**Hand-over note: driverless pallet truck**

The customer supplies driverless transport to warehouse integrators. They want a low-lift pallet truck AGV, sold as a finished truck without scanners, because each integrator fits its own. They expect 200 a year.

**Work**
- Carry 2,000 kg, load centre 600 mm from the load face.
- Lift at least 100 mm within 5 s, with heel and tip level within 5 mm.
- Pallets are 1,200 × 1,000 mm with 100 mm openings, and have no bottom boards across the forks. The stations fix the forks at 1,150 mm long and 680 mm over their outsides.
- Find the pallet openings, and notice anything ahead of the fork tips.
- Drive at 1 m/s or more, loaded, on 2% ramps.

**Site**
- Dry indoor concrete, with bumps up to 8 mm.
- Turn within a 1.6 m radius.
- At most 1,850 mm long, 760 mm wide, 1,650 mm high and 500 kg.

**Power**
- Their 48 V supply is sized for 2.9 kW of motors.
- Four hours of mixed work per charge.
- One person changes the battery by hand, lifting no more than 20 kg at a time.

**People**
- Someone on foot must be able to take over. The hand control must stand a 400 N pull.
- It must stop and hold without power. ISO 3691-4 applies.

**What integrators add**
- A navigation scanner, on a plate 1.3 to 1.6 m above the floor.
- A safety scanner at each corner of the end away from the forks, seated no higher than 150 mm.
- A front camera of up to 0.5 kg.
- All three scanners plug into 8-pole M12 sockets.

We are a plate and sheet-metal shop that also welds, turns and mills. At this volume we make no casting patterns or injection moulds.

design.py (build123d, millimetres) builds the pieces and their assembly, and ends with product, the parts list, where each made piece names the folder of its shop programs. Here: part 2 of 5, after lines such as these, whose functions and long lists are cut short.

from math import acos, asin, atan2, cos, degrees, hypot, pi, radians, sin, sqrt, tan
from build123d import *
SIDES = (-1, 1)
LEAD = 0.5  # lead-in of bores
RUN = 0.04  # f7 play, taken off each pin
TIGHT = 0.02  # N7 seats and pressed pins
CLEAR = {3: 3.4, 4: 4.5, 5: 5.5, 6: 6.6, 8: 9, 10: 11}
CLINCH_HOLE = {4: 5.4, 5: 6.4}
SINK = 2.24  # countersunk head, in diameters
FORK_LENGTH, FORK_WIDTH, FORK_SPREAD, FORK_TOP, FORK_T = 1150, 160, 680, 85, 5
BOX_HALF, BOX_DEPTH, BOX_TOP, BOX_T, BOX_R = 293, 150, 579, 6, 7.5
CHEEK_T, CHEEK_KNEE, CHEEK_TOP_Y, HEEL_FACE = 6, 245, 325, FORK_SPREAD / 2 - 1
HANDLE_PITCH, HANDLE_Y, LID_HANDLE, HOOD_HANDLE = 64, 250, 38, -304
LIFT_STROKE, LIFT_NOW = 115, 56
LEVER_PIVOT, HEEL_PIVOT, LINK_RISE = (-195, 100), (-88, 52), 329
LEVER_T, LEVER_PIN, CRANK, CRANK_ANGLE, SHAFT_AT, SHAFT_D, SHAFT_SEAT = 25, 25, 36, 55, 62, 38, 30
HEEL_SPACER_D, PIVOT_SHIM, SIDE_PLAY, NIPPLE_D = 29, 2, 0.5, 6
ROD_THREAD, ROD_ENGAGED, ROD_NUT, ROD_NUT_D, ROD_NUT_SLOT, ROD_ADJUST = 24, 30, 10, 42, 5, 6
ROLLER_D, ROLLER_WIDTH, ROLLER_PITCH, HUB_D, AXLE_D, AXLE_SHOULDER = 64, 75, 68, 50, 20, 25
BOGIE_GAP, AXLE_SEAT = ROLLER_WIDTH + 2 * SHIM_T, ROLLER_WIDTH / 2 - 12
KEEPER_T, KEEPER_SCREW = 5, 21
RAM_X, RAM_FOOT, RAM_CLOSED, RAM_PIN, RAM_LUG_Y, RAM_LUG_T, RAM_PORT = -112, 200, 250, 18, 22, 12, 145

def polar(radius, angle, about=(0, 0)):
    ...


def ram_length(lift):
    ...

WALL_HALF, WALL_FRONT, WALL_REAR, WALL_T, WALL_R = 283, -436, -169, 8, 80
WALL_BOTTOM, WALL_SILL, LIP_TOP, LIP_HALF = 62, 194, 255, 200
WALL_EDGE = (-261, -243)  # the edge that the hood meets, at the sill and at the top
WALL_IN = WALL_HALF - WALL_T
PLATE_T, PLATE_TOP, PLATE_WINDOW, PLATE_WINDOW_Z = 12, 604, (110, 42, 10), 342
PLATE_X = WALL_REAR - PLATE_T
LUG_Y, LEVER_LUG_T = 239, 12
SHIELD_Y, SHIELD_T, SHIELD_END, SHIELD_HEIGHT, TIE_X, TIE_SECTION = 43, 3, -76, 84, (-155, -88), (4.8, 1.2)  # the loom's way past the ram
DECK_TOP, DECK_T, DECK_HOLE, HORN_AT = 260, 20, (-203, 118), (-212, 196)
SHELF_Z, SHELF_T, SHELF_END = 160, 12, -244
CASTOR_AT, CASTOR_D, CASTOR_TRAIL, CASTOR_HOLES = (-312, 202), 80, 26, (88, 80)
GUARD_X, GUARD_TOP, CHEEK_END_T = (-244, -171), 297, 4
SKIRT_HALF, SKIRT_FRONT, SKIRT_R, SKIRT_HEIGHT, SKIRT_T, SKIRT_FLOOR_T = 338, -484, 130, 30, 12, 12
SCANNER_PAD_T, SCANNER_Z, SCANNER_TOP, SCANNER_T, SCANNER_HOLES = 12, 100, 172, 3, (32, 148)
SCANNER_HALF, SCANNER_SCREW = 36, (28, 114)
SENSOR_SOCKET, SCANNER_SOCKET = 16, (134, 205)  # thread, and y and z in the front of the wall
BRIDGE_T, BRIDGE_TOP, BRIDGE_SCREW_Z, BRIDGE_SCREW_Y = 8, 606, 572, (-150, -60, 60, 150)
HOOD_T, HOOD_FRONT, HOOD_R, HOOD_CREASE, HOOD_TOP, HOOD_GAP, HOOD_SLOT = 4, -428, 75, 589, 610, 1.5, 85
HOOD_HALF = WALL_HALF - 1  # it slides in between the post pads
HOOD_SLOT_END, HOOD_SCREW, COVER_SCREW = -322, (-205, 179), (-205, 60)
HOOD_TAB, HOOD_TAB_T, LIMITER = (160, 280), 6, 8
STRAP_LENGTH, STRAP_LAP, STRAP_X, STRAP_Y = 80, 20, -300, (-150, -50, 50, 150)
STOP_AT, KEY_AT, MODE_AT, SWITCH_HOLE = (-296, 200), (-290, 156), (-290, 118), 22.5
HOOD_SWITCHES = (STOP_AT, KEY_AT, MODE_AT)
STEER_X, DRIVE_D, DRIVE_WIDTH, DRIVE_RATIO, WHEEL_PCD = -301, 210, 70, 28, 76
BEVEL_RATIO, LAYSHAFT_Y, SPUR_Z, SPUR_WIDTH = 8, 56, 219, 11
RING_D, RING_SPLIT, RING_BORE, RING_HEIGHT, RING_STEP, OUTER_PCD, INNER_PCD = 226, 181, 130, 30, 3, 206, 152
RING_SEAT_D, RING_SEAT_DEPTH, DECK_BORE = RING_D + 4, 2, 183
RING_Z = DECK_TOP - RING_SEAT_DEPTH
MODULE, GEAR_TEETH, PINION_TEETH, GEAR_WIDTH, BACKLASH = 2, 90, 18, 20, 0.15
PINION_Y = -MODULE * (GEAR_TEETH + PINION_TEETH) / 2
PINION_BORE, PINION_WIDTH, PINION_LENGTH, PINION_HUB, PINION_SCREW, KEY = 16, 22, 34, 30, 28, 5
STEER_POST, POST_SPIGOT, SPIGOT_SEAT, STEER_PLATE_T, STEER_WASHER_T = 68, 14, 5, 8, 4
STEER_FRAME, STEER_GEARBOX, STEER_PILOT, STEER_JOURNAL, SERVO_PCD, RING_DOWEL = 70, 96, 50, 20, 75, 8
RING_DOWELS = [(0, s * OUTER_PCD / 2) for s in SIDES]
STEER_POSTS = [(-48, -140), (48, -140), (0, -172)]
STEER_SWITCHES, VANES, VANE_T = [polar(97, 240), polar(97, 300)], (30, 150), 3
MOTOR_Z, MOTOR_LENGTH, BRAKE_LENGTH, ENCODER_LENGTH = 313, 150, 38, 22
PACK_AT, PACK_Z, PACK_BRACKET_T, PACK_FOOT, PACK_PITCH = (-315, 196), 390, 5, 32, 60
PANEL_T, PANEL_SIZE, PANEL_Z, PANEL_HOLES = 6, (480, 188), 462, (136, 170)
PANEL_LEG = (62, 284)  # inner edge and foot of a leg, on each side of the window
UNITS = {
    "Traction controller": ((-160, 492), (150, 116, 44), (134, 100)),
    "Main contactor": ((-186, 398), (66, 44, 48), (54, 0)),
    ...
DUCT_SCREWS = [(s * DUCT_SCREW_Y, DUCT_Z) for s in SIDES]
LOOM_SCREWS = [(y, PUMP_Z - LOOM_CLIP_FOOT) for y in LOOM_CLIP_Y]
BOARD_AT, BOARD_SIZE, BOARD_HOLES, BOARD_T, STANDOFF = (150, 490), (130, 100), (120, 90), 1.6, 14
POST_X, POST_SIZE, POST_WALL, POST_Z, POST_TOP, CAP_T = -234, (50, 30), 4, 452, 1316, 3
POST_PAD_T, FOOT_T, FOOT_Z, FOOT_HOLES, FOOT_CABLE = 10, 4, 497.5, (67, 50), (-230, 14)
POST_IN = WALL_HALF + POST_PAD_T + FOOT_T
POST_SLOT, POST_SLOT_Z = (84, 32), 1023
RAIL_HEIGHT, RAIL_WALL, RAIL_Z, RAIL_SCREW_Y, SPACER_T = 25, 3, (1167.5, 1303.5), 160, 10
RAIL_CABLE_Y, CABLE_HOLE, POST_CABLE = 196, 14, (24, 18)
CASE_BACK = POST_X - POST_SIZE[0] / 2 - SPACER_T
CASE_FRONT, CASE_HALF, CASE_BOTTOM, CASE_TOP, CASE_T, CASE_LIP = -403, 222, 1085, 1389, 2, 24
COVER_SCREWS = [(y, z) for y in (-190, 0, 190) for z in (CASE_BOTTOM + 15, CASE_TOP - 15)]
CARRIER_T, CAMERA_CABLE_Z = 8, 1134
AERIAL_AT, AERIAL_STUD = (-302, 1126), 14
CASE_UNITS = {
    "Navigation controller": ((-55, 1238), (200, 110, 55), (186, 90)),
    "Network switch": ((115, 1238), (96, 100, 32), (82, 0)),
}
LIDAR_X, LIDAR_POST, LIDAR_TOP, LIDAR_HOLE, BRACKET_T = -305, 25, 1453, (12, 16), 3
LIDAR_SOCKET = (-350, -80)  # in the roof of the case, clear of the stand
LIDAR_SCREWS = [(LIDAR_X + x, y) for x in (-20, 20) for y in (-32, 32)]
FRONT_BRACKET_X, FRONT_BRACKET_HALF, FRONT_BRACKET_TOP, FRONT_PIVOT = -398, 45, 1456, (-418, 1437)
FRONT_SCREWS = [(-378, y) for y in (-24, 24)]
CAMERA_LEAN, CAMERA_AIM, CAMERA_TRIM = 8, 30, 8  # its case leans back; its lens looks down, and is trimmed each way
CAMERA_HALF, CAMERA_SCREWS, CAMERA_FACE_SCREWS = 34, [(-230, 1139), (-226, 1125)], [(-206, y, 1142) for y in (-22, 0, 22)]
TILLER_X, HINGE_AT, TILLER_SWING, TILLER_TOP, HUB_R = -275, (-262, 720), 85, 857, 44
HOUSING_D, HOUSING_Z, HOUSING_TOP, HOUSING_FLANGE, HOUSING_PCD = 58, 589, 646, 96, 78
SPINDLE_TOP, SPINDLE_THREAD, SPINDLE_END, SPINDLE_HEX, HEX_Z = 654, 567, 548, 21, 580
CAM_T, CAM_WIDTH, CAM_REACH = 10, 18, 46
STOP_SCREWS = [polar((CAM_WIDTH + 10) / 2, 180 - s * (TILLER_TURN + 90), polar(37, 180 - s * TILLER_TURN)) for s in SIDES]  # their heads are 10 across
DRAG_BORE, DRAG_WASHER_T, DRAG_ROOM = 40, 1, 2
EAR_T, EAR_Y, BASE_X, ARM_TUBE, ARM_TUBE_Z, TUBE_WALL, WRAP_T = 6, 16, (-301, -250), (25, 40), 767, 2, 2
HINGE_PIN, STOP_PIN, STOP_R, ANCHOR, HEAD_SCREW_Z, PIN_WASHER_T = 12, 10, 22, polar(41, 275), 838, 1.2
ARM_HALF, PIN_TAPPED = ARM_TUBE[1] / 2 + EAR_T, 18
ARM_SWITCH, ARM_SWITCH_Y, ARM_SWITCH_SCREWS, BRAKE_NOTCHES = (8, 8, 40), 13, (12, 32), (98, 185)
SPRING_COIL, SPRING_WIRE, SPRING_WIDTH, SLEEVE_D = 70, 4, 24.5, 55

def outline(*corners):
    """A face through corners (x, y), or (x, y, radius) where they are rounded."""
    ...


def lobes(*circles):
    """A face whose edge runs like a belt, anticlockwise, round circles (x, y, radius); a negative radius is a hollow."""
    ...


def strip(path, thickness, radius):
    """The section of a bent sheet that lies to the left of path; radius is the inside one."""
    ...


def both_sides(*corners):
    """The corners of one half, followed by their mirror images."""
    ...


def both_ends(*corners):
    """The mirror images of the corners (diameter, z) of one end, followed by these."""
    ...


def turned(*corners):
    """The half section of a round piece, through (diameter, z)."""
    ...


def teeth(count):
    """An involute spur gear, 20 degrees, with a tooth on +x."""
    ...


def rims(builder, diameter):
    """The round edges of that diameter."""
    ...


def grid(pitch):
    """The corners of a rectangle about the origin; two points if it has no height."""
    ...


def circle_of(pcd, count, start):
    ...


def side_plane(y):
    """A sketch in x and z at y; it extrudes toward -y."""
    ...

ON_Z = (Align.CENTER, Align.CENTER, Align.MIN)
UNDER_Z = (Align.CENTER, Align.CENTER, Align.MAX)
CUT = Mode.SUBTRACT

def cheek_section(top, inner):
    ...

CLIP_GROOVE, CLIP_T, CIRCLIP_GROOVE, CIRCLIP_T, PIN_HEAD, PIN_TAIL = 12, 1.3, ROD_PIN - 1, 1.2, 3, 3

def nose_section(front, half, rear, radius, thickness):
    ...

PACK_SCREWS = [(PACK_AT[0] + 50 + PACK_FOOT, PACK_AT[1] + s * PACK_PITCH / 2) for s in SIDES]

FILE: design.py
def make_deck():
    """Built about the steering axis. The slewing ring's seat is milled flat after welding; its dowels and the seats of the posts set the centres of the steering gears."""
    front, rear, corner = WALL_FRONT + WALL_T - STEER_X, PLATE_X - STEER_X, -58
    with BuildPart() as deck:
        with BuildSketch():
            add(outline((rear, -WALL_IN), (rear, WALL_IN), (corner, WALL_IN, 20), (front, LIP_HALF - 8), (front, 8 - LIP_HALF), (corner, -WALL_IN, 20)))
            Circle(DECK_BORE / 2, mode=CUT)
            with Locations((rear, DECK_HOLE[1])):  # the notch for the cables
                RectangleRounded(64, 64, 10, mode=CUT)
            with Locations(*circle_of(OUTER_PCD, 8, 22.5)):
                Circle(5, mode=CUT)
            with Locations(*RING_DOWELS):
                Circle((RING_DOWEL - TIGHT) / 2, mode=CUT)
            with Locations(*STEER_POSTS, *[(x - STEER_X, y) for x, y in PACK_SCREWS]):
                Circle(4, mode=CUT)
            with Locations((HORN_AT[0] - STEER_X, HORN_AT[1])):
                Circle(3, mode=CUT)
        extrude(amount=-DECK_T)
        Hole(RING_SEAT_D / 2, RING_SEAT_DEPTH)
        with Locations(*STEER_POSTS):
            Hole(POST_SPIGOT / 2, SPIGOT_SEAT)
        with Locations(*[(x, y, -SPIGOT_SEAT) for x, y in STEER_POSTS]):  # the point of the drill
            CounterSinkHole(4, (POST_SPIGOT - 0.5) / 2, counter_sink_angle=118)
    return deck.part


def make_castor_shelf():
    """Built about the castor's swivel, with the wall toward +y."""
    edge, end = WALL_IN - CASTOR_AT[1], SHELF_END - CASTOR_AT[0]
    with BuildPart() as shelf:
        with BuildSketch():
            add(outline((end, -58, 6), (end, edge), (-44, edge), (-end, edge - 16), (-end, -58, 6)))
            with Locations(*grid(CASTOR_HOLES)):
                Circle(4, mode=CUT)
        extrude(amount=SHELF_T / 2, both=True)
    return shelf.part


def make_castor_gusset():
    high = DECK_TOP - DECK_T - SHELF_Z - SHELF_T
    with BuildPart() as gusset:
        with BuildSketch(Plane.YZ):
            add(outline((0, 0), (0, high), (-120, high), (-120, 0)))
        extrude(amount=SHELF_T / 2, both=True)
    return gusset.part


def make_lever_lug():
    rear = WALL_REAR - LEVER_PIVOT[0]
    with BuildPart() as lug:
        with BuildSketch(Plane.XZ):
            add(lobes((0, 0, 26), (rear, -38, 0), (rear, 55, 0), (rear - PLATE_T - 6, 55, 0)))
            Circle(LEVER_PIN / 2, mode=CUT)
        extrude(amount=LEVER_LUG_T / 2, both=True)
        chamfer(rims(lug, LEVER_PIN), LEAD)
    return lug.part


def make_ram_bracket():
    root = WALL_REAR - RAM_X
    with BuildPart() as bracket:
        with BuildSketch(Plane.XZ):
            add(lobes((0, 0, 21), (-21, 34, -12), (root + 12, 112, 0), (root, 112, 0), (root, -34, 0)))
            Circle(RAM_PIN / 2, mode=CUT)
        extrude(amount=RAM_LUG_T / 2, both=True)
        chamfer(rims(bracket, RAM_PIN), LEAD)
    return bracket.part


def bundle(d, count):
    """The heights of cables that lie one over another on a shield."""
    return [PLATE_WINDOW_Z + d * (k - (count - 1) / 2) for k in range(count)]


TIE_SPAN = 20  # between the slots of a tie


def make_loom_shield():
    """Welded across the window, between the cables and the moving web of the box; two ties hold them to it."""
    half = SHIELD_HEIGHT / 2
    with BuildPart() as shield:
        with BuildSketch(Plane.XZ):
            add(outline((WALL_REAR, -half), (SHIELD_END, 12 - half, 10), (SHIELD_END, half - 12, 10), (WALL_REAR, half)))
            with Locations(*[(x, s * (TIE_SPAN / 2 + 2)) for x in TIE_X for s in SIDES]):
                RectangleRounded(TIE_SECTION[0] + 3, 4, 1, mode=CUT)
        extrude(amount=SHIELD_T / 2, both=True)
    return shield.part


def make_far_chassis_cheek():
    with BuildPart() as cheek:
        with BuildSketch(Plane.YZ.offset(GUARD_X[0])):
            add(cheek_section(GUARD_TOP, WALL_HALF))
        extrude(amount=GUARD_X[1] - GUARD_X[0])
        with BuildSketch(Plane.XZ):
            Rectangle(1000, 2 * WALL_BOTTOM)
            with Locations(LEVER_PIVOT):
                Circle(LEVER_PIN / 2)
                with Locations((0, KEEPER_SCREW)):
                    Circle(2.5)
        extrude(amount=-FORK_SPREAD, mode=CUT)
    return cheek.part


def make_near_chassis_cheek():
    return mirror(make_far_chassis_cheek(), Plane.XZ)


def make_cheek_end():
    inner = FORK_SPREAD / 2 - CHEEK_T
    with BuildPart() as end:
        with BuildSketch(Plane.YZ):
            add(outline((WALL_HALF, WALL_BOTTOM), (inner, WALL_BOTTOM), (inner, CHEEK_KNEE - 1, BOX_R), (CHEEK_TOP_Y - 4.6, GUARD_TOP - CHEEK_T, BOX_R), (WALL_HALF, GUARD_TOP - CHEEK_T)))
        extrude(amount=CHEEK_END_T / 2, both=True)
    return end.part


def make_skirt_rim():
    with BuildPart() as rim:
        with BuildSketch():
            add(nose_section(SKIRT_FRONT, SKIRT_HALF, GUARD_X[0], SKIRT_R, SKIRT_T))
        extrude(amount=SKIRT_HEIGHT)
    return rim.part


def make_skirt_floor():
    half, front, rear = SKIRT_HALF - SKIRT_T, SKIRT_FRONT + SKIRT_T, GUARD_X[0]
    with BuildPart() as floor:
        with BuildSketch():
            add(outline((rear, half), (front, half, SKIRT_R - SKIRT_T), (front, -half, SKIRT_R - SKIRT_T), (rear, -half),
                        (rear, -WALL_HALF), (WALL_FRONT, -WALL_HALF, WALL_R), (WALL_FRONT, WALL_HALF, WALL_R), (rear, WALL_HALF)))
        extrude(amount=SKIRT_FLOOR_T)
    return floor.part


def make_scanner_pad():
    with BuildPart() as pad:
        with BuildSketch(Plane.YZ):
            add(outline(*both_sides((30, WALL_BOTTOM + SKIRT_FLOOR_T), (30, SCANNER_TOP + 4, 8))))
            with Locations(*[(s * SCANNER_HOLES[0] / 2, SCANNER_HOLES[1]) for s in SIDES]):
                Circle(3, mode=CUT)
        extrude(amount=SCANNER_PAD_T)
    return pad.part


def make_scanner_mount():
    t, half, reach = SCANNER_T, SCANNER_HALF, 48
    with BuildPart() as mount:
        with BuildSketch(Plane.YZ.offset(2 * t + 1)):
            add(strip([(-half, SCANNER_Z + 34), (-half, SCANNER_Z), (half, SCANNER_Z), (half, SCANNER_Z + 34)], t, t))
        extrude(amount=reach - 2 * t - 1)
        with BuildSketch(Plane.XZ):
            add(strip([(0, SCANNER_TOP), (0, SCANNER_Z), (reach, SCANNER_Z)], t, t))
        extrude(amount=half - 2 * t - 1, both=True)
        chamfer(mount.edges().filter_by(Axis.X).group_by(Axis.Z)[-1], 8)
        with BuildSketch(Plane.YZ):
            with Locations(*[(s * SCANNER_HOLES[0] / 2, SCANNER_HOLES[1]) for s in SIDES]):
                Circle(CLEAR[6] / 2)
        extrude(amount=t, mode=CUT)
        with Locations(*[(28, s * 12, SCANNER_Z) for s in SIDES]):
            Hole(CLEAR[5] / 2)
        with BuildSketch(Plane.XZ):
            with Locations(SCANNER_SCREW):
                Circle(CLEAR[4] / 2)
        extrude(amount=half, both=True, mode=CUT)
    return mount.part


def make_post_pad():
    with BuildPart() as pad:
        with BuildSketch(Plane.XZ):
            with Locations((-5.5, -2)):
                RectangleRounded(93, 88, 6)
            with Locations(*grid(FOOT_HOLES)):
                Circle(4, mode=CUT)
            with Locations((FOOT_CABLE[0] - POST_X, 0)):
                Circle(FOOT_CABLE[1] / 2, mode=CUT)
        extrude(amount=POST_PAD_T / 2, both=True)
    return pad.part


def make_hood_tab():
    with BuildPart() as tab:
        with BuildSketch(Plane.YZ):
            add(outline(*both_sides((15, DECK_TOP), (15, HOOD_TAB[1] + 12, 6))))
            with Locations((0, HOOD_TAB[1])):
                Circle(3, mode=CUT)
        extrude(amount=HOOD_TAB_T)
    return tab.part


HOUSING_SCREWS = [(TILLER_X + x, y) for x, y in circle_of(HOUSING_PCD, 4, 45)]
HOOD_SCREWS = [(HOOD_SCREW[0], s * HOOD_SCREW[1]) for s in SIDES]
COVER_HOLES = [(COVER_SCREW[0], s * COVER_SCREW[1]) for s in SIDES]


def make_bridge():
    """Carries the tiller and the top of the hood."""
    half, front, slot = 232, TILLER_X - 58, (MODE_AT[1] - 19, STOP_AT[1] + 19)
    with BuildPart() as bridge:
        with BuildSketch(Plane.XZ):
            add(strip([(PLATE_X, BRIDGE_SCREW_Z - 14), (PLATE_X, BRIDGE_TOP), (front, BRIDGE_TOP)], BRIDGE_T, 10))
        extrude(amount=half, both=True)
        with BuildSketch(Plane.XY.offset(BRIDGE_TOP)):
            for s in SIDES:  # the switches of the hood slide into the far slot, whose edges take a blow on the stop button
                add(outline((front - 9, s * slot[0]), (-268, s * slot[0], 10), (-268, s * slot[1], 10), (front - 9, s * slot[1])))
            with Locations((TILLER_X, 0)):
                Circle(HOUSING_D / 2 + 0.25)
            with Locations(*HOUSING_SCREWS, *HOOD_SCREWS, *COVER_HOLES, *[(TILLER_X + x, y) for x, y in STOP_SCREWS]):
                Circle(3)
        extrude(amount=-BRIDGE_T, mode=CUT)
        with BuildSketch(Plane.YZ.offset(PLATE_X)):
            with Locations(*[(y, BRIDGE_SCREW_Z) for y in BRIDGE_SCREW_Y]):
                Circle(CLEAR[8] / 2)
        extrude(amount=-BRIDGE_T, mode=CUT)
    return bridge.part


def make_pack_bracket():
    t, high = PACK_BRACKET_T, PACK_Z - DECK_TOP
    with BuildPart() as bracket:
        with BuildSketch(Plane.XZ):
            add(strip([(0, high + 20), (0, 0), (PACK_FOOT + 16, 0)], t, t))
        extrude(amount=46, both=True)
        for s in SIDES:
            with Locations((PACK_FOOT, s * PACK_PITCH / 2, 0), Location((0, s * PACK_PITCH / 2, high), (0, 90, 0))):
                Cylinder(CLEAR[8] / 2, 3 * t, mode=CUT)
    return bracket.part


def unit_screws(units):
    return [(at[0] + y, at[1] + z) for at, _, pitch in units.values() for y, z in grid(pitch)]


BOARD_POSTS = [(BOARD_AT[0] + y, BOARD_AT[1] + z) for y, z in grid(BOARD_HOLES)]


def make_panel():
    """Aluminium: it spreads the heat of the drivers into the back plate."""
    (inner, foot), half, (low, top) = PANEL_LEG, PANEL_SIZE[0] / 2, (PANEL_Z + s * PANEL_SIZE[1] / 2 for s in SIDES)
    with BuildPart() as panel:
        with BuildSketch(Plane.YZ):
            add(outline(*both_sides((inner, low, 6), (inner, foot, 6), (half, foot, 6), (half, top, 6))))
            with Locations((0, PANEL_Z)), Locations(*grid(PANEL_HOLES)):
                Circle(CLEAR[6] / 2, mode=CUT)
            with Locations(*unit_screws(UNITS), *DUCT_SCREWS, *LOOM_SCREWS):
                Circle(2.5, mode=CUT)
            with Locations(*BOARD_POSTS):
                Circle(2.1, mode=CUT)
        extrude(amount=-PANEL_T)
    return panel.part


def make_board():
    """Precharge relay, coil drivers and the sockets of the loom."""
    with BuildPart() as board:
        with BuildSketch():
            Rectangle(*BOARD_SIZE)
            with Locations(*grid(BOARD_HOLES)):
                Circle(1.6, mode=CUT)
        extrude(amount=BOARD_T)
    return board.part


# Steering

def make_ring_gear():
    """Its teeth and the pinion's are hardened, and run in open-gear grease."""
    with BuildPart() as gear:
        with BuildSketch():
            add(teeth(GEAR_TEETH))
            Circle(RING_BORE / 2, mode=CUT)
            with Locations(*circle_of(INNER_PCD, 6, 30)):
                Circle(CLEAR[10] / 2, mode=CUT)
        extrude(amount=GEAR_WIDTH)
        chamfer(rims(gear, RING_BORE), LEAD)
    return gear.part


def make_pinion():
    with BuildPart() as pinion:
        with BuildSketch():
            add(teeth(PINION_TEETH))
        extrude(amount=PINION_WIDTH)
        Cylinder(PINION_HUB / 2, PINION_LENGTH, align=ON_Z)
        Hole(PINION_BORE / 2)
        chamfer(rims(pinion, PINION_BORE), LEAD)
        Box(PINION_BORE / 2 + 2.3, KEY, PINION_LENGTH, align=(Align.MIN, Align.CENTER, Align.MIN), mode=CUT)
        with Locations(Location((0, 0, PINION_SCREW), (90, 0, 0))):
            Cylinder(2.5, PINION_HUB, align=ON_Z, mode=CUT)
    return pinion.part


SERVO_SCREWS = [(x, y + PINION_Y) for x, y in circle_of(SERVO_PCD, 4, 45)]


def make_steering_plate():
    """Built about the steering axis."""
    with BuildPart() as plate:
        with BuildSketch():
            add(outline(*both_sides((64, -68, 8), (64, -150, 10), (16, -190, 10))))
            with Locations((0, PINION_Y)):
                Circle(STEER_PILOT / 2, mode=CUT)
            Circle(72, mode=CUT)
            with Locations(*STEER_POSTS):
                Circle(POST_SPIGOT / 2, mode=CUT)
            with Locations(*STEER_SWITCHES):
                Circle(6, mode=CUT)
        extrude(amount=STEER_PLATE_T)
        with Locations(*[Plane((x, y, 0), z_dir=(0, 0, -1)) for x, y in SERVO_SCREWS]):
            CounterSinkHole(CLEAR[5] / 2, SINK * 5 / 2, counter_sink_angle=90)
    return plate.part


def make_steering_post():
    """A spigot at each end, for the deck and the plate."""
    d, end = POST_SPIGOT - RUN, STEER_POST / 2 + SPIGOT_SEAT - 0.5
    half = [(22, STEER_POST / 2), (d, STEER_POST / 2), (d, end - LEAD), (d - 2 * LEAD, end), (CLEAR[8], end)]
    with BuildPart() as post:
        revolve(turned(*both_ends(*half)), Axis.Z)
    return post.part


def make_vane():
    """Its heel lies against the neck of the gearbox, which keeps it from turning; its tip trails, and meets its switch just past 90 degrees."""
    with BuildPart() as vane:
        with BuildSketch():
            add(outline((60, -14), (*polar(104, -16), 2), (*polar(104, -4), 2), (*polar(90, -4), 3), (85, 11, 4), (60, 14)))
            Circle(RING_BORE / 2 + 0.3, mode=CUT)
            with Locations((INNER_PCD / 2, 0)):
                Circle(CLEAR[10] / 2, mode=CUT)
        extrude(amount=VANE_T / 2, both=True)
    return vane.part


# Hood

def make_hood_wall():
    """Bent hot over a form, and cemented to the formed top with straps behind the seam."""  # the hood has no draft, so it is in two pieces
    sill, gap = WALL_SILL + HOOD_GAP, HOOD_GAP
    with BuildPart() as wall:
        with BuildSketch(Plane.XY.offset(sill)):
            add(nose_section(HOOD_FRONT, HOOD_HALF, WALL_REAR, HOOD_R, HOOD_T))
        extrude(amount=HOOD_CREASE - sill)
        with BuildSketch(Plane.XZ):
            add(outline((-340, 0), (0, 0), (0, BOX_TOP + 1), (WALL_EDGE[1] - gap, BOX_TOP + 1), (WALL_EDGE[0] - gap, sill, 40 - gap), (-340, sill)))
        extrude(amount=WALL_HALF, both=True, mode=CUT)
        with BuildSketch(Plane.YZ.offset(HOOD_FRONT)):
            add(outline(*both_sides((LIP_HALF + gap, 0), (LIP_HALF + gap, DECK_TOP + gap, 8))))
            with Locations(*[(s * HOOD_TAB[0], HOOD_TAB[1]) for s in SIDES]):
                Circle(LIMITER / 2 + 0.25)
        extrude(amount=HOOD_T, mode=CUT)
    return wall.part


def hood_crown(inset, below=0, behind=0):
    """The chamfered top as a solid, inset under its outer face; a forming tool goes on below and behind it."""
    top, edge = HOOD_TOP - inset, HOOD_R - inset * sqrt(2)
    x, y = HOOD_FRONT + HOOD_R, HOOD_HALF - HOOD_R
    half = [(edge + below, HOOD_CREASE - below), (edge + HOOD_CREASE - top, top, 9 - inset)]
    with BuildPart() as crown:
        with BuildSketch(Plane.YZ.offset(x)):
            add(outline(*both_sides(*[(y + u, *rest) for u, *rest in half])))
        extrude(amount=WALL_REAR + behind - x)
        section = Plane((x, 0, 0), (-1, 0, 0), (0, 1, 0)) * outline((0, HOOD_CREASE - below), *half, (0, top))
        extrude(section, y, both=True)
        for s in SIDES:
            revolve(Pos(0, s * y, 0) * section, Axis((x, s * y, 0), (0, 0, -s)), 90)
    return crown.part


HOOD_HANDLES = [Pos(HOOD_HANDLE, s * HANDLE_Y, HOOD_TOP) for s in SIDES]


def make_hood_top():
    with BuildPart() as top:
        add(hood_crown(0))
        add(hood_crown(HOOD_T, 1, 1), mode=CUT)
        with BuildSketch(Plane.XY.offset(HOOD_TOP)):  # open to the rear, so that it slides off past the tiller
            add(outline((0, -HOOD_SLOT), (0, HOOD_SLOT), (HOOD_SLOT_END, HOOD_SLOT, 10), (HOOD_SLOT_END, -HOOD_SLOT, 10)))
            with Locations(*HOOD_SWITCHES):
                Circle(SWITCH_HOLE / 2)
            with Locations(*HOOD_SCREWS):
                Circle(LIMITER / 2 + 0.25)
            with Locations(*[(HOOD_HANDLE + x, y) for x, y in grid((HANDLE_PITCH, 2 * HANDLE_Y))]):
                Circle(CLEAR[4] / 2)
        extrude(amount=-HOOD_T, mode=CUT)
    return top.part


def make_hood_strap():
    """Laps the wall and the chamfer of the top from inside, and locates the top while the cement sets."""
    knee = (0, HOOD_CREASE - HOOD_T * (sqrt(2) - 1))
    with BuildPart() as strap:
        with BuildSketch(Plane.XZ):
            add(strip([polar(STRAP_LAP, 45, knee), knee, polar(STRAP_LAP, 270, knee)], HOOD_T, HOOD_T))
        extrude(amount=STRAP_LENGTH / 2, both=True)
    return strap.part


def make_tiller_cover():
    half, front = HOOD_SLOT - 1, HOOD_SLOT_END + 1
    with BuildPart() as cover:
        with BuildSketch():
            add(outline((WALL_REAR, -half, 2), (WALL_REAR, half, 2), (front, half, 9), (front, -half, 9)))
            with Locations((TILLER_X, 0)):
                Circle(HOUSING_D / 2 + 1, mode=CUT)
            with Locations(*COVER_HOLES):
                Circle(LIMITER / 2 + 0.25, mode=CUT)
        extrude(amount=HOOD_T)
    return cover.part


# Tiller

SENSOR_SCREW, SENSOR_BORE = (HOUSING_PCD / 2 + 1, 0), 16


def make_tiller_housing():
    """Two N7 seats for 6005 bearings."""
    flange, top, d = BRIDGE_TOP - BRIDGE_T - HOUSING_Z, HOUSING_TOP - HOUSING_Z, 47 - TIGHT
    with BuildPart() as housing:
        revolve(turned((48, 0), (HOUSING_FLANGE - 1, 0), (HOUSING_FLANGE, 0.5), (HOUSING_FLANGE, flange), (HOUSING_D, flange), (HOUSING_D, top - 1), (HOUSING_D - 2, top),
                       (48, top), (d, top - 0.5), (d, top - 12), (42, top - 12), (42, 12), (d, 12), (d, 0.5)), Axis.Z)
        with Locations(*[Plane((x, y, 0), z_dir=(0, 0, -1)) for x, y in circle_of(HOUSING_PCD, 4, 45)]):
            CounterSinkHole(CLEAR[6] / 2, SINK * 6 / 2, counter_sink_angle=90)
        with Locations(SENSOR_SCREW):
            Hole(2)
        with Locations(*STOP_SCREWS):
            Hole(CLEAR[6] / 2)
    return housing.part


SPINDLE_PROFILE = [(15, SPINDLE_END), (SENSOR_BORE - RUN, SPINDLE_END + 0.5), (SENSOR_BORE - RUN, SPINDLE_THREAD), (19, SPINDLE_THREAD), (20, SPINDLE_THREAD + 0.5),
                   (20, HEX_Z), (25, HEX_Z), (25, HOUSING_TOP), (30, HOUSING_TOP), (30, HOUSING_TOP + 0.5), (DRAG_BORE, HOUSING_TOP + 0.5),
                   (DRAG_BORE, HOUSING_TOP + DRAG_ROOM), (HOUSING_D - 2, HOUSING_TOP + DRAG_ROOM), (HOUSING_D - 2, SPINDLE_TOP)]


def make_spindle():
    """Hollow for the tiller cable; M20 x 1 for the nut, and a hexagon for the stop cam."""
    with BuildPart() as spindle:
        revolve(turned((10, SPINDLE_END), *SPINDLE_PROFILE, (10, SPINDLE_TOP)), Axis.Z)
        with BuildSketch(Plane.XY.offset(HEX_Z)):
            Circle(15)
            RegularPolygon(SPINDLE_HEX / 2, 6, major_radius=False, mode=CUT)
        extrude(amount=HOUSING_Z - 0.5 - HEX_Z, mode=CUT)
    return spindle.part


def make_spindle_spacer():
    """Between the inner rings, so that the nut does not load the balls."""
    with BuildPart() as spacer:
        Cylinder(15, HOUSING_TOP - HOUSING_Z - 24, align=ON_Z)
        Hole(25.3 / 2)
    return spacer.part


def make_stop_cam():
    """Its finger meets the head of a stop screw while the lowered head is still 25 mm from a post and 70 from the raised lid."""
    half = CAM_WIDTH / 2
    with BuildPart() as cam:
        with BuildSketch():
            add(outline((0, half), (-CAM_REACH, half, 4), (-CAM_REACH, -half, 4), (0, -half)))
            Circle(23)
            RegularPolygon(SPINDLE_HEX / 2 + 0.15, 6, major_radius=False, mode=CUT)
        extrude(amount=CAM_T)
    return cam.part


def base_outline():
    """The tiller base from the side, about its hinge."""
    foot, (front, rear) = SPINDLE_TOP - HINGE_AT[1], (x - HINGE_AT[0] for x in BASE_X)
    return lobes((front, foot, 0), (rear, foot, 0), (0, 0, HUB_R))


def make_tiller_ear():
    """The arm switch sees its rim from 10 to 77 degrees; over a notch, upright or right down, the truck brakes."""
    slack = degrees(0.3 / STOP_R)
    with BuildPart() as ear:
        with BuildSketch(Plane.XZ):
            add(base_outline())
            Circle((HINGE_PIN + 2) / 2, mode=CUT)
            with Locations(ANCHOR):
                Circle((6 - TIGHT) / 2, mode=CUT)
            swing = Edge.make_three_point_arc(*[polar(STOP_R, 180 + a) for a in (slack, TILLER_SWING / 2, TILLER_SWING - slack)])
            SlotArc(swing, STOP_PIN + 0.6, mode=CUT)
            for angle in BRAKE_NOTCHES:
                with Locations(polar(HUB_R, angle)):
                    RectangleRounded(10, 15, 2, rotation=angle, mode=CUT)
        extrude(amount=EAR_T / 2, both=True)
        chamfer(rims(ear, HINGE_PIN + 2), LEAD)
    return ear.part


def make_tiller_shoe():
    with BuildPart() as shoe:
        with BuildSketch(Plane.XZ):
            add(base_outline())
            Circle(HUB_R + 1, mode=CUT)
            with Locations((0, -31)):
                Rectangle(200, 200, align=(Align.CENTER, Align.MIN), mode=CUT)
            with Locations((BASE_X[1] - HINGE_AT[0] + 8, 0)):
                Rectangle(200, 200, align=(Align.MIN, Align.CENTER), mode=CUT)
        extrude(amount=EAR_T / 2, both=True)
    return shoe.part


def make_tiller_wrap():
    """Closes the back of the base between its ears."""
    foot = (BASE_X[1] - HINGE_AT[0], SPINDLE_TOP - HINGE_AT[1])
    touch = degrees(atan2(foot[1], foot[0]) + acos(HUB_R / hypot(*foot)))
    last = 70
    with BuildPart() as wrap:
        with BuildSketch(Plane.XZ):
            add(strip([foot, polar(HUB_R / cos(radians(last - touch) / 2), (touch + last) / 2), polar(3, last + 90, polar(HUB_R, last))], WRAP_T, HUB_R - WRAP_T))
        extrude(amount=EAR_Y - EAR_T / 2, both=True)
    return wrap.part


def make_tiller_cheek():
    top, half = TILLER_TOP - HINGE_AT[1], ARM_TUBE[0] / 2 + 2
    with BuildPart() as cheek:
        with BuildSketch(Plane.XZ):
            add(lobes((0, 0, HUB_R), (half + 43, 62.5, -40), (half, top, 0), (-half, top, 0), (-half - 43, 62.5, -40)))
            for at, d in (((0, 0), HINGE_PIN), ((-STOP_R, 0), STOP_PIN), ((0, HEAD_SCREW_Z - HINGE_AT[1]), CLEAR[5])):
                with Locations(at):
                    Circle(d / 2, mode=CUT)
        extrude(amount=EAR_T / 2, both=True)
    return cheek.part


def box_tube(size, wall, length, plane=Plane.XY):
    with BuildPart() as tube:
        with BuildSketch(plane):
            RectangleRounded(*size, 2 * wall)
            RectangleRounded(size[0] - 2 * wall, size[1] - 2 * wall, wall, mode=CUT)
        extrude(amount=length)
    return tube.part


ARM_SWITCH_AT = (TUBE_WALL + (ARM_SWITCH[0] - ARM_TUBE[0]) / 2, ARM_SWITCH_Y, HUB_R + 1)  # its face, from the hinge
ARM_SWITCH_HOLES = [(-ARM_TUBE[0] / 2, ARM_SWITCH_Y, ARM_SWITCH_AT[2] + z) for z in ARM_SWITCH_SCREWS]

def make_tiller_tube():
    with BuildPart() as tube:
        add(box_tube(ARM_TUBE, TUBE_WALL, TILLER_TOP - ARM_TUBE_Z))
        with Locations(Location((0, 0, HEAD_SCREW_Z - ARM_TUBE_Z), (90, 0, 0))):
            Hole(CLEAR[5] / 2)
        with Locations(*[Plane((x, y, z + HINGE_AT[1] - ARM_TUBE_Z), z_dir=(-1, 0, 0)) for x, y, z in ARM_SWITCH_HOLES]):
            Hole(CLEAR[3] / 2, TUBE_WALL)
    return tube.part


def tiller_pin(diameter):
    """It lies in reamed holes of both cheeks, which take its load; the screws only keep it in."""
    with BuildPart() as part:
        Cylinder((diameter - RUN) / 2, 2 * ARM_HALF)
        chamfer(part.edges().filter_by(GeomType.CIRCLE), LEAD)
        with Locations(*[Plane((0, 0, s * ARM_HALF), z_dir=(0, 0, s)) for s in SIDES]):
            Hole(2.5, PIN_TAPPED)
    return part.part


def make_hinge_pin():
    return tiller_pin(HINGE_PIN)


SLEEVE_NOTCH = STOP_PIN + 0.5


def make_spring_sleeve():
    """The arbor of the spring, 10% under its bore when fully wound; it sits on the hinge pin, and the stop pin lies in its notch."""
    with BuildPart() as sleeve:
        Cylinder(SLEEVE_D / 2, 2 * EAR_Y - EAR_T - 0.5)
        Hole(HINGE_PIN / 2 + 0.1)
        with Locations((STOP_R - SLEEVE_NOTCH / 2, 0)):
            Box(SLEEVE_D, SLEEVE_NOTCH, 2 * EAR_Y, align=(Align.MIN, Align.CENTER, Align.CENTER), mode=CUT)
    return sleeve.part


def make_stop_pin():
    return tiller_pin(STOP_PIN)


# Gantry

def make_post():
    """Its inner face looks toward -y."""
    with BuildPart() as post:
        add(box_tube(POST_SIZE, POST_WALL, POST_TOP - POST_Z))
        with BuildSketch(Plane.XZ):
            with Locations((0, POST_SLOT_Z - POST_Z)):
                SlotOverall(*POST_SLOT, rotation=90)
            with Locations((0, FOOT_Z - POST_Z)):
                Circle(POST_CABLE[0] / 2)
            with Locations((0, RAIL_Z[0] - POST_Z)):
                Circle(POST_CABLE[1] / 2)
        extrude(amount=POST_SIZE[1], mode=CUT)
    return post.part


def make_post_cap():
    with BuildPart() as cap:
        with BuildSketch():
            RectangleRounded(*POST_SIZE, 2 * POST_WALL)
        extrude(amount=CAP_T)
    return cap.part


def make_post_foot():
    with BuildPart() as foot:
        with BuildSketch(Plane.XZ):
            RectangleRounded(82, 80, 6)
            with Locations(*grid(FOOT_HOLES)):
                Circle(CLEAR[8] / 2, mode=CUT)
            Circle(POST_CABLE[0] / 2, mode=CUT)
        extrude(amount=FOOT_T / 2, both=True)
    return foot.part


def make_rail():
    """The large holes let the screws of the case through to the far wall."""
    with BuildPart() as rail:
        add(box_tube((POST_SIZE[0], RAIL_HEIGHT), RAIL_WALL, 2 * POST_IN, side_plane(POST_IN)))
        with BuildSketch(Plane.YZ):
            with GridLocations(2 * RAIL_SCREW_Y, 0, 2, 1):
                Circle(7)
        extrude(amount=POST_SIZE[0], mode=CUT)
        with BuildSketch(Plane.YZ):
            with GridLocations(2 * RAIL_SCREW_Y, 0, 2, 1):
                Circle(CLEAR[6] / 2)
            with Locations((RAIL_CABLE_Y, 0)):
                Circle(CABLE_HOLE / 2)
        extrude(amount=-POST_SIZE[0], mode=CUT)
    return rail.part


def make_rail_spacer():
    with BuildPart() as spacer:
        with BuildSketch(Plane.YZ):
            Rectangle(2 * POST_IN, RAIL_HEIGHT)
            with GridLocations(2 * RAIL_SCREW_Y, 0, 2, 1):
                Circle(CLEAR[6] / 2, mode=CUT)
            with Locations((RAIL_CABLE_Y, 0)):
                Circle(CABLE_HOLE / 2, mode=CUT)
        extrude(amount=SPACER_T)
    return spacer.part


RAIL_SCREWS = [(s * RAIL_SCREW_Y, z) for z in RAIL_Z for s in SIDES]


def make_case_shell():
    with BuildPart() as shell:
        with BuildSketch(Plane.XZ):
            add(strip([(CASE_FRONT, CASE_BOTTOM + CASE_LIP), (CASE_FRONT, CASE_BOTTOM), (CASE_BACK, CASE_BOTTOM), (CASE_BACK, CASE_TOP),
                       (CASE_FRONT, CASE_TOP), (CASE_FRONT, CASE_TOP - CASE_LIP)], CASE_T, CASE_T))
        extrude(amount=CASE_HALF - CASE_T, both=True)
        with BuildSketch(Plane.YZ.offset(CASE_BACK)):
            with Locations(*RAIL_SCREWS):
                Circle(CLEAR[6] / 2)
            with Locations((RAIL_CABLE_Y, RAIL_Z[0]), (0, CAMERA_CABLE_Z)):
                Circle(CABLE_HOLE / 2)
        extrude(amount=-CASE_T, mode=CUT)
        with BuildSketch(Plane.YZ.offset(CASE_FRONT)):
            with Locations(*COVER_SCREWS):
                Circle(CLINCH_HOLE[4] / 2)
        extrude(amount=CASE_T, mode=CUT)
        with BuildSketch(Plane.XY.offset(CASE_TOP)):
            with Locations(*LIDAR_SCREWS, *FRONT_SCREWS):
                Circle(CLINCH_HOLE[5] / 2)
            with Locations((LIDAR_X, 0)):
                Circle(CABLE_HOLE / 2)
            with Locations(LIDAR_SOCKET):
                Circle(SENSOR_SOCKET / 2 + 0.1)
        extrude(amount=-CASE_T, mode=CUT)
        with BuildSketch(Plane.XY.offset(CASE_BOTTOM)):
            with Locations((-334, -105)):
                RectangleRounded(30, 22, 3)
        extrude(amount=CASE_T, mode=CUT)
    return shell.part


def make_case_side():
    """Holes for the buyer's sounder and lamp, and for the aerial, which stands in the far side."""
    with BuildPart() as side:
        with BuildSketch(Plane.XZ):
            with Locations(((CASE_FRONT + CASE_BACK) / 2, (CASE_BOTTOM + CASE_TOP) / 2)):
                RectangleRounded(CASE_BACK - CASE_FRONT, CASE_TOP - CASE_BOTTOM, 2 * CASE_T)
            with Locations((-349, 1206)):
                Circle(24, mode=CUT)
                with GridLocations(47, 47, 2, 2):
                    Circle(1.7, mode=CUT)
            with Locations((-349, 1308)):
                Circle(4.5, mode=CUT)
                with PolarLocations(17, 3, 30):
                    Circle(1.5, mode=CUT)
            with Locations(AERIAL_AT):
                Circle(AERIAL_STUD / 2, mode=CUT)
        extrude(amount=CASE_T / 2, both=True)
    return side.part


def make_case_cover():
    with BuildPart() as cover:
        with BuildSketch(Plane.YZ):
            with Locations((0, (CASE_BOTTOM + CASE_TOP) / 2)):
                RectangleRounded(2 * CASE_HALF, CASE_TOP - CASE_BOTTOM, 3)
            with Locations(*COVER_SCREWS):
                Circle(CLEAR[4] / 2, mode=CUT)
        extrude(amount=-CASE_T)
    return cover.part


def make_carrier():
    """Stiffens the back of the case, and takes the screws of the rails and the controller."""
    with BuildPart() as carrier:
        with BuildSketch(Plane.YZ):
            with Locations((0, sum(RAIL_Z) / 2)):
                RectangleRounded(2 * RAIL_SCREW_Y + 36, RAIL_Z[1] - RAIL_Z[0] + 36, 8)
            with Locations(*RAIL_SCREWS):
                Circle(3, mode=CUT)
            with Locations(*unit_screws(CASE_UNITS)):
                Circle(2.5, mode=CUT)
        extrude(amount=-CARRIER_T)
    return carrier.part


def make_lidar_foot():
    with BuildPart() as foot:
        with BuildSketch():
            RectangleRounded(58, 84, 5)
            Circle(CABLE_HOLE / 2, mode=CUT)
            with Locations(*[(x - LIDAR_X, y) for x, y in LIDAR_SCREWS]):
                Circle(CLEAR[5] / 2, mode=CUT)
        extrude(amount=BRACKET_T)
    return foot.part


def make_lidar_post():
    with BuildPart() as post:
        add(box_tube((LIDAR_POST, LIDAR_POST), TUBE_WALL, LIDAR_TOP - CASE_TOP - 2 * BRACKET_T))
        with Locations(Location((0, 0, LIDAR_HOLE[1]), (90, 0, 0))):
            Hole(LIDAR_HOLE[0] / 2)
    return post.part


def make_lidar_plate():
    with BuildPart() as plate:
        with BuildSketch():
            with Locations((-18, 0)):
                RectangleRounded(88, 92, 3)
                with GridLocations(70, 44, 2, 2):
                    Circle(CLEAR[4] / 2, mode=CUT)
        extrude(amount=-BRACKET_T)
    return plate.part


def make_front_bracket():
    t, x, half, top = BRACKET_T, FRONT_BRACKET_X, FRONT_BRACKET_HALF, FRONT_BRACKET_TOP
    with BuildPart() as bracket:
        with BuildSketch(Plane.XY.offset(top)):
            add(strip([(FRONT_PIVOT[0] - 18, -half), (x + t, -half), (x + t, half), (FRONT_PIVOT[0] - 18, half)], t, t))
        extrude(amount=-44)
        fillet(bracket.edges().filter_by(Axis.Y).group_by(Axis.X)[0], 12)
        with BuildSketch(Plane.XZ):
            add(strip([(x, top), (x, CASE_TOP), (x + 30, CASE_TOP)], t, t))
        extrude(amount=half - 2 * t - 2, both=True)
        with Locations(*[(*at, CASE_TOP) for at in FRONT_SCREWS], *[Location((x, y, 1432), (0, 90, 0)) for y in (-24, 0, 24)]):
            Cylinder(CLEAR[5] / 2, 3 * t, mode=CUT)
        with Locations(Location((FRONT_PIVOT[0], 0, FRONT_PIVOT[1]), (90, 0, 0))):
            Hole(CLEAR[5] / 2)
            with GridLocations(0, 22, 1, 2):
                Hole(CLEAR[3] / 2)
    return bracket.part


def make_camera_bracket():
    """The camera swings about its upper screws, and the lower ones clamp it in their slots."""
    top, half = RAIL_Z[0] - RAIL_HEIGHT / 2, CAMERA_HALF + BRACKET_T
    pivot, clamp = CAMERA_SCREWS
    reach, way = hypot(clamp[0] - pivot[0], clamp[1] - pivot[1]), degrees(atan2(clamp[1] - pivot[1], clamp[0] - pivot[0]))
    with BuildPart() as bracket:
        with BuildSketch(Plane.YZ.offset(-241)):
            add(strip([(half, top - 39), (half, top), (-half, top), (-half, top - 39)], BRACKET_T, BRACKET_T))
        extrude(amount=34)
        with BuildSketch(Plane.XZ):
            with Locations(pivot):
                Circle(CLEAR[4] / 2)
            SlotArc(Edge.make_three_point_arc(*[polar(reach, way + k * CAMERA_TRIM, pivot) for k in (-1, 0, 1)]), CLEAR[4])
        extrude(amount=half, both=True, mode=CUT)
    return bracket.part


# Standard parts

PITCH = {3: 0.5, 4: 0.7, 5: 0.8, 6: 1, 8: 1.25, 10: 1.5, 16: 1.5, 20: 1.5, 24: 1.5}  # M16, M20 and M24 are the fine threads
SOCKET = {3: 2.5, 4: 3, 5: 4, 6: 5, 8: 6, 10: 8}
SMALL_SOCKET = {3: 2, 4: 2.5, 5: 3, 6: 4, 8: 5}


def screw(head, d, length, socket):
    """head: the corners of its section, from the shank out and up to the axis."""
    with BuildPart() as part:
        revolve(turned((0, -length), (d - 1.2, -length), (d, 0.6 - length), *head), Axis.Z)
        with BuildSketch(Plane.XY.offset(head[-1][1])):
            RegularPolygon(socket / 2, 6, major_radius=False)
        extrude(amount=-0.4 * d, mode=CUT)
    return part.part


def cap_screw(d, length):
    head = {3: 5.5, 4: 7, 5: 8.5, 6: 10, 8: 13, 10: 16}[d]
    return screw([(d, 0), (head, 0), (head, 0.9 * d), (head - 0.2 * d, d), (0, d)], d, length, SOCKET[d])


def button_screw(d, length):
    head, high = {3: 5.7, 4: 7.6, 5: 9.5, 6: 10.5, 8: 14}[d], 0.55 * d
    return screw([(d, 0), (head, 0), (head, 0.15 * high), (0.8 * head, 0.7 * high), (0.45 * head + 0.4, high), (0, high)], d, length, SMALL_SOCKET[d])


def sunk_screw(d, length):
    return screw([(d, (d - SINK * d) / 2), (SINK * d, 0), (0, 0)], d, length, SMALL_SOCKET[d])


def set_screw(d, length):
    return screw([(d, 0), (0, 0)], d, length, d / 2)


def nut(d, flats, high):
    with BuildPart() as part:
        with BuildSketch():
            RegularPolygon(flats / 2, 6, major_radius=False)
            Circle(d / 2, mode=CUT)
        extrude(amount=high)
    return part.part


def ring(bore, outside, length, flange=None, chamfered=False):
    """Washers, bearing rings, spring pins and bushes; a flange (diameter, thickness) lies under z = 0."""
    with BuildPart() as part:
        Cylinder(outside / 2, length, align=ON_Z)
        if flange:
            Cylinder(flange[0] / 2, flange[1], align=UNDER_Z)
        if bore:
            Hole(bore / 2)
        if chamfered:
            chamfer(part.edges().filter_by(GeomType.CIRCLE), 0.3)
    return part.part


def sealed_ring(bore, outside, width):
    """The outer ring of a bearing with its balls and seals, which lie back from its faces."""
    seal = outside - 7
    with BuildPart() as part:
        revolve(turned((bore, 0.5), (seal, 0.5), (seal, 0), (outside - 0.6, 0), (outside, 0.3), (outside, width - 0.3), (outside - 0.6, width),
                       (seal, width), (seal, width - 0.5), (bore, width - 0.5)), Axis.Z)
    return part.part


def make_shaft_nut():
    with BuildPart() as part:
        Cylinder(16, 9.6, align=UNDER_Z)
        Hole(10)
        with PolarLocations(16, 4):
            Box(4, 4, 20, mode=CUT)
    return part.part


def make_rod_nut():
    """GB/T 812 slotted round nut: its hook spanner has room between the fork ribs."""
    with BuildPart() as part:
        Cylinder(ROD_NUT_D / 2, ROD_NUT, align=ON_Z)
        Hole(ROD_THREAD / 2)
        with PolarLocations(ROD_NUT_D / 2, 4):
            Box(ROD_NUT_SLOT, ROD_NUT_SLOT, ROD_NUT, align=ON_Z, mode=CUT)
    return part.part


def clinch_nut(d):
    with BuildPart() as part:
        Cylinder({4: 7.9, 5: 8.7}[d] / 2, 2, align=ON_Z)
        Cylinder(CLINCH_HOLE[d] / 2, 0.9, align=UNDER_Z)
        Hole(d / 2)
    return part.part


def make_clip():
    with BuildPart() as clip:
        with BuildSketch():
            Circle(11.5)
            Circle(CLIP_GROOVE / 2, mode=CUT)
            add(outline((0, -5.2), (12, -5.2), (12, 5.2), (0, 5.2)), mode=CUT)
        extrude(amount=CLIP_T)
    return clip.part


def make_circlip():
    with BuildPart() as clip:
        with BuildSketch():
            with Locations((-0.6, 0)):
                Circle(CIRCLIP_GROOVE / 2 + 2.2)
            with Locations(*[(12.4, s * 3.2) for s in SIDES]):
                Circle(2.4)
                Circle(1, mode=CUT)
            Circle(CIRCLIP_GROOVE / 2, mode=CUT)
            Rectangle(20, 1.4, align=(Align.MIN, Align.CENTER), mode=CUT)
        extrude(amount=CIRCLIP_T)
    return clip.part


def make_nipple():
    """Its taper thread seals before the hexagon seats."""
    with BuildPart() as nipple:
        Cylinder(NIPPLE_D / 2, 5.5, align=UNDER_Z)
        with BuildSketch():
            RegularPolygon(3.5, 6, major_radius=False)
        extrude(amount=3)
        with Locations((0, 0, 3)):
            CounterSinkHole(1, 2.5)
    return nipple.part


def make_key():
    with BuildPart() as key:
        with BuildSketch(Plane.YZ):
            SlotOverall(25, KEY, rotation=90)
        extrude(amount=KEY)
    return key.part


def make_handle():
    half, high = HANDLE_PITCH / 2, 27
    with BuildPart() as handle:
        with BuildLine(Plane.XZ) as bow:
            FilletPolyline((-half, 0), (-half, high), (half, high), (half, 0), radius=7)
        with BuildSketch():
            with Locations((-half, 0)):
                Circle(2.5)
        sweep(path=bow.line)
        with GridLocations(HANDLE_PITCH, 0, 2, 1):
            Cylinder(4.5, 10, align=ON_Z)
            Cylinder(2, 8, align=ON_Z, mode=CUT)
    return handle.part


# Bought units

def make_barrel():
    floor, gland = 44, 52 + ram_length(LIFT_STROKE) - RAM_CLOSED
    with BuildPart() as barrel:
        revolve(turned((0, 28), (54, 28), (60, 31), (60, 204), (64, 204), (64, 218), (45.1, 218), (45.1, gland), (50, gland), (50, floor), (0, floor)), Axis.Z)
        with BuildSketch(Plane.XZ):
            add(lobes((0, 0, 18), (18, 28, 0), (-18, 28, 0)))
            Circle(RAM_PIN / 2, mode=CUT)
        extrude(amount=15, both=True)
        with Locations(Location((-26, 0, RAM_PORT), (0, -90, 0))):  # G1/4 port with its hose fitting
            Cylinder(10, 20, align=ON_Z)
            Cylinder(3, 40, mode=CUT)
    return barrel.part


def make_ram():
    end = 44 - RAM_CLOSED
    with BuildPart() as ram:
        revolve(turned((0, end), (49, end), (49, end + 8), (45, end + 8), (45, -28), (41, -26), (0, -26)), Axis.Z)
        with BuildSketch(Plane.XZ):
            add(lobes((0, 0, 18), (-14, -26, 0), (14, -26, 0)))
            Circle(RAM_PIN / 2, mode=CUT)
        extrude(amount=15, both=True)
    return ram.part


def make_power_pack():
    """Tank below, valve block in the middle, motor on top."""
    with BuildPart() as pack:
        Box(100, 100, 54)
        fillet(pack.edges().filter_by(Axis.Z), 8)
        revolve(turned((0, -122), (92, -122, 12), (92, -27), (0, -27)), Axis.Z)
        revolve(turned((0, 27), (96, 27), (96, 36), (86, 36), (86, 130), (90, 130), (90, 158, 8), (40, 158), (40, 163), (0, 163)), Axis.Z)
        with Locations(Location((-50, -10, 0), (0, -90, 0))):  # lowering valve
            Box(36, 36, 38, align=ON_Z)
            Cylinder(8, 46, align=ON_Z)
        with Locations((-68, -10, 18)):
            Box(18, 18, 14, align=ON_Z)
        with BuildSketch(Plane.YZ.offset(-50)):  # flow regulator
            with Locations((26, -8)):
                RegularPolygon(9.5, 6, major_radius=False)
        extrude(amount=-12)
        with Locations((-34, 44, 20)):  # filler
            Cylinder(13, 34, align=ON_Z)
        with Locations(Location((20, -50, 0), (90, 0, 0))):  # G1/4 port with its hose fitting
            Cylinder(10, 14, align=ON_Z)
        with Locations(*[Location((43, s * 13, 143), (0, 90, 0)) for s in SIDES]):
            Cylinder(4, 26)
        with Locations(*[Location((50, s * PACK_PITCH / 2, 0), (0, 90, 0)) for s in SIDES]):
            Hole(4, 14)
    return pack.part


def make_outer_ring():
    with BuildPart() as outer:
        add(ring(RING_SPLIT + 0.2, RING_D, RING_HEIGHT))
        with Locations(*circle_of(OUTER_PCD, 8, 22.5)):
            Hole(CLEAR[10] / 2)
        with Locations(*RING_DOWELS):
            Hole((RING_DOWEL + TIGHT) / 2)
    return outer.part


def make_inner_ring():
    with BuildPart() as inner:
        add(ring(RING_BORE, RING_SPLIT, RING_HEIGHT))
        with Locations(*circle_of(INNER_PCD, 6, 30)):
            Hole(CLEAR[10] / 2)
    return inner.part


def make_gearbox():
    """Helical stage over the wheel, bevel stage beside it; built about the steering axis."""
    flange, axle, face, under = RING_Z + RING_STEP, DRIVE_D / 2, DRIVE_WIDTH / 2 + 4, DRIVE_D + 4
    with BuildPart() as gearbox:
        revolve(turned((0, under), (168, under), (176, under + 4), (176, flange), (RING_BORE - 0.1, flange), (RING_BORE - 0.1, MOTOR_Z), (0, MOTOR_Z)), Axis.Z)
        with Locations((0, LAYSHAFT_Y, under)):
            Cylinder(49, 20, align=ON_Z)
        with BuildSketch(side_plane(face)):
            add(lobes((0, axle, 62), (36, under + 6, 0), (-36, under + 6, 0)))
        extrude(amount=-48)
        with BuildSketch(side_plane(face + 48)):
            with Locations((0, axle)):
                Circle(48)
        extrude(amount=-8)
        with Locations(Location((0, face, axle), (90, 0, 0))):
            Hole(20.05, 47)
            with Locations((0, 0, -8)):
                Cylinder(57, 32, align=UNDER_Z, mode=CUT)
        for y, radius, shaft, bottom, top in ((0, 13, 7.05, SPUR_Z, MOTOR_Z), (LAYSHAFT_Y, 44.5, 7.05, axle, SPUR_Z)):
            with Locations((0, y, SPUR_Z - 0.1)):
                Cylinder(radius, SPUR_WIDTH + 0.2, align=ON_Z, mode=CUT)
            with Locations((0, y, bottom)):
                Cylinder(shaft, top - bottom, align=ON_Z, mode=CUT)
        with Locations((0, 0, MOTOR_Z)):
            Hole(10.5, 11)
        with Locations(*[(x, y, flange) for x, y in circle_of(INNER_PCD, 6, 30)]):
            Hole(5, 19)
    return gearbox.part


def make_drive_hub():
    """With the crown wheel."""
    crown = -LAYSHAFT_Y - 7.5
    with BuildPart() as hub:
        revolve(turned((0, -85), (40, -85), (40, crown - 12), (112, crown - 12), (112, crown), (40, crown), (40, -30), (100, -30), (100, -14), (44, -14), (44, -4), (0, -4)), Axis.Z)
        with Locations(*circle_of(WHEEL_PCD, 5, 90)):
            Hole(5, 30)
    return hub.part


def make_layshaft():
    """Helical wheel above, bevel pinion below."""
    low, top = DRIVE_D / 2 + 38, SPUR_Z + SPUR_WIDTH
    with BuildPart() as shaft:
        revolve(turned((0, low), (10, low), (14, low + 18), (14, SPUR_Z), (87, SPUR_Z), (87, top), (0, top)), Axis.Z)
    return shaft.part


def make_drive_rim():
    half = DRIVE_WIDTH / 2
    with BuildPart() as rim:
        revolve(turned((44.1, -14), (150, -14, 6), (154, -half), (170, -half), (170, half), (154, half), (150, -2, 6), (44.1, -2)), Axis.Z)
        with Locations(*circle_of(WHEEL_PCD, 5, 90)):
            Hole(CLEAR[10] / 2)
    return rim.part


def make_drive_tyre():
    half = DRIVE_WIDTH / 2
    with BuildPart() as tyre:
        revolve(turned((170, -half), (DRIVE_D, 2 - half, 6), (DRIVE_D, half - 2, 6), (170, half)), Axis.Z)
    return tyre.part


def make_roller_hub():
    """Two N7 seats for 6004 bearings, 0.3 deeper than these are wide."""
    half, seat, d = ROLLER_WIDTH / 2, AXLE_SEAT - 0.3, 42 - TIGHT
    with BuildPart() as hub:
        revolve(turned((43, -half), (HUB_D, -half), (HUB_D, half), (43, half), (d, half - 0.5), (d, seat), (38, seat), (38, -seat), (d, -seat), (d, 0.5 - half)), Axis.Z)
    return hub.part


def make_roller_tyre():
    half = ROLLER_WIDTH / 2 - 0.5
    with BuildPart() as tyre:
        revolve(turned((HUB_D, -half), (ROLLER_D, 1 - half, 2), (ROLLER_D, -1.5), (ROLLER_D - 3, 0), (ROLLER_D, 1.5), (ROLLER_D, half - 1, 2), (HUB_D, half)), Axis.Z)
    return tyre.part


def make_stator():
    top = MOTOR_LENGTH
    with BuildPart() as stator:
        revolve(turned((20.1, 0), (128, 0), (128, 16), (122, 16), (122, top - 16), (128, top - 16), (128, top), (20.1, top), (20.1, top - 16), (71, top - 16), (71, 16), (20.1, 16)), Axis.Z)
        with Locations((0, 0, top / 2)), PolarLocations(62, 24):
            Box(4, 4, top - 32)
    return stator.part


def make_rotor():
    with BuildPart() as rotor:
        revolve(turned((0, -10), (20, -10), (20, 24), (70, 24), (70, MOTOR_LENGTH - 24), (20, MOTOR_LENGTH - 24), (20, MOTOR_LENGTH + BRAKE_LENGTH - 4),
                       (8, MOTOR_LENGTH + BRAKE_LENGTH - 4), (8, MOTOR_LENGTH + BRAKE_LENGTH + 12), (0, MOTOR_LENGTH + BRAKE_LENGTH + 12)), Axis.Z)
    return rotor.part


def make_motor_pinion():
    top = SPUR_Z + SPUR_WIDTH
    with BuildPart() as pinion:
        revolve(turned((0, SPUR_Z), (24, SPUR_Z), (24, top), (14, top), (14, MOTOR_Z - 10), (0, MOTOR_Z - 10)), Axis.Z)
    return pinion.part


def make_brake():
    """Spring-applied; the motor's two sockets stand on it, and two screws release it by hand for towing."""
    with BuildPart() as brake:
        revolve(turned((21, 0), (120, 0), (120, 5), (104, 5), (104, 12), (120, 12), (120, BRAKE_LENGTH, 3), (21, BRAKE_LENGTH)), Axis.Z)
        with Locations((-46, 0, BRAKE_LENGTH)):
            Box(24, 44, ENCODER_LENGTH, align=ON_Z)
        with BuildSketch(Plane.XY.offset(BRAKE_LENGTH)):
            with GridLocations(0, 92, 1, 2):
                RegularPolygon(5, 6, major_radius=False)
        extrude(amount=6)
    return brake.part


def make_encoder():
    with BuildPart() as encoder:
        revolve(turned((8.1, 0), (58, 0), (58, ENCODER_LENGTH, 3), (0, ENCODER_LENGTH), (0, 14), (8.1, 14)), Axis.Z)
    return encoder.part
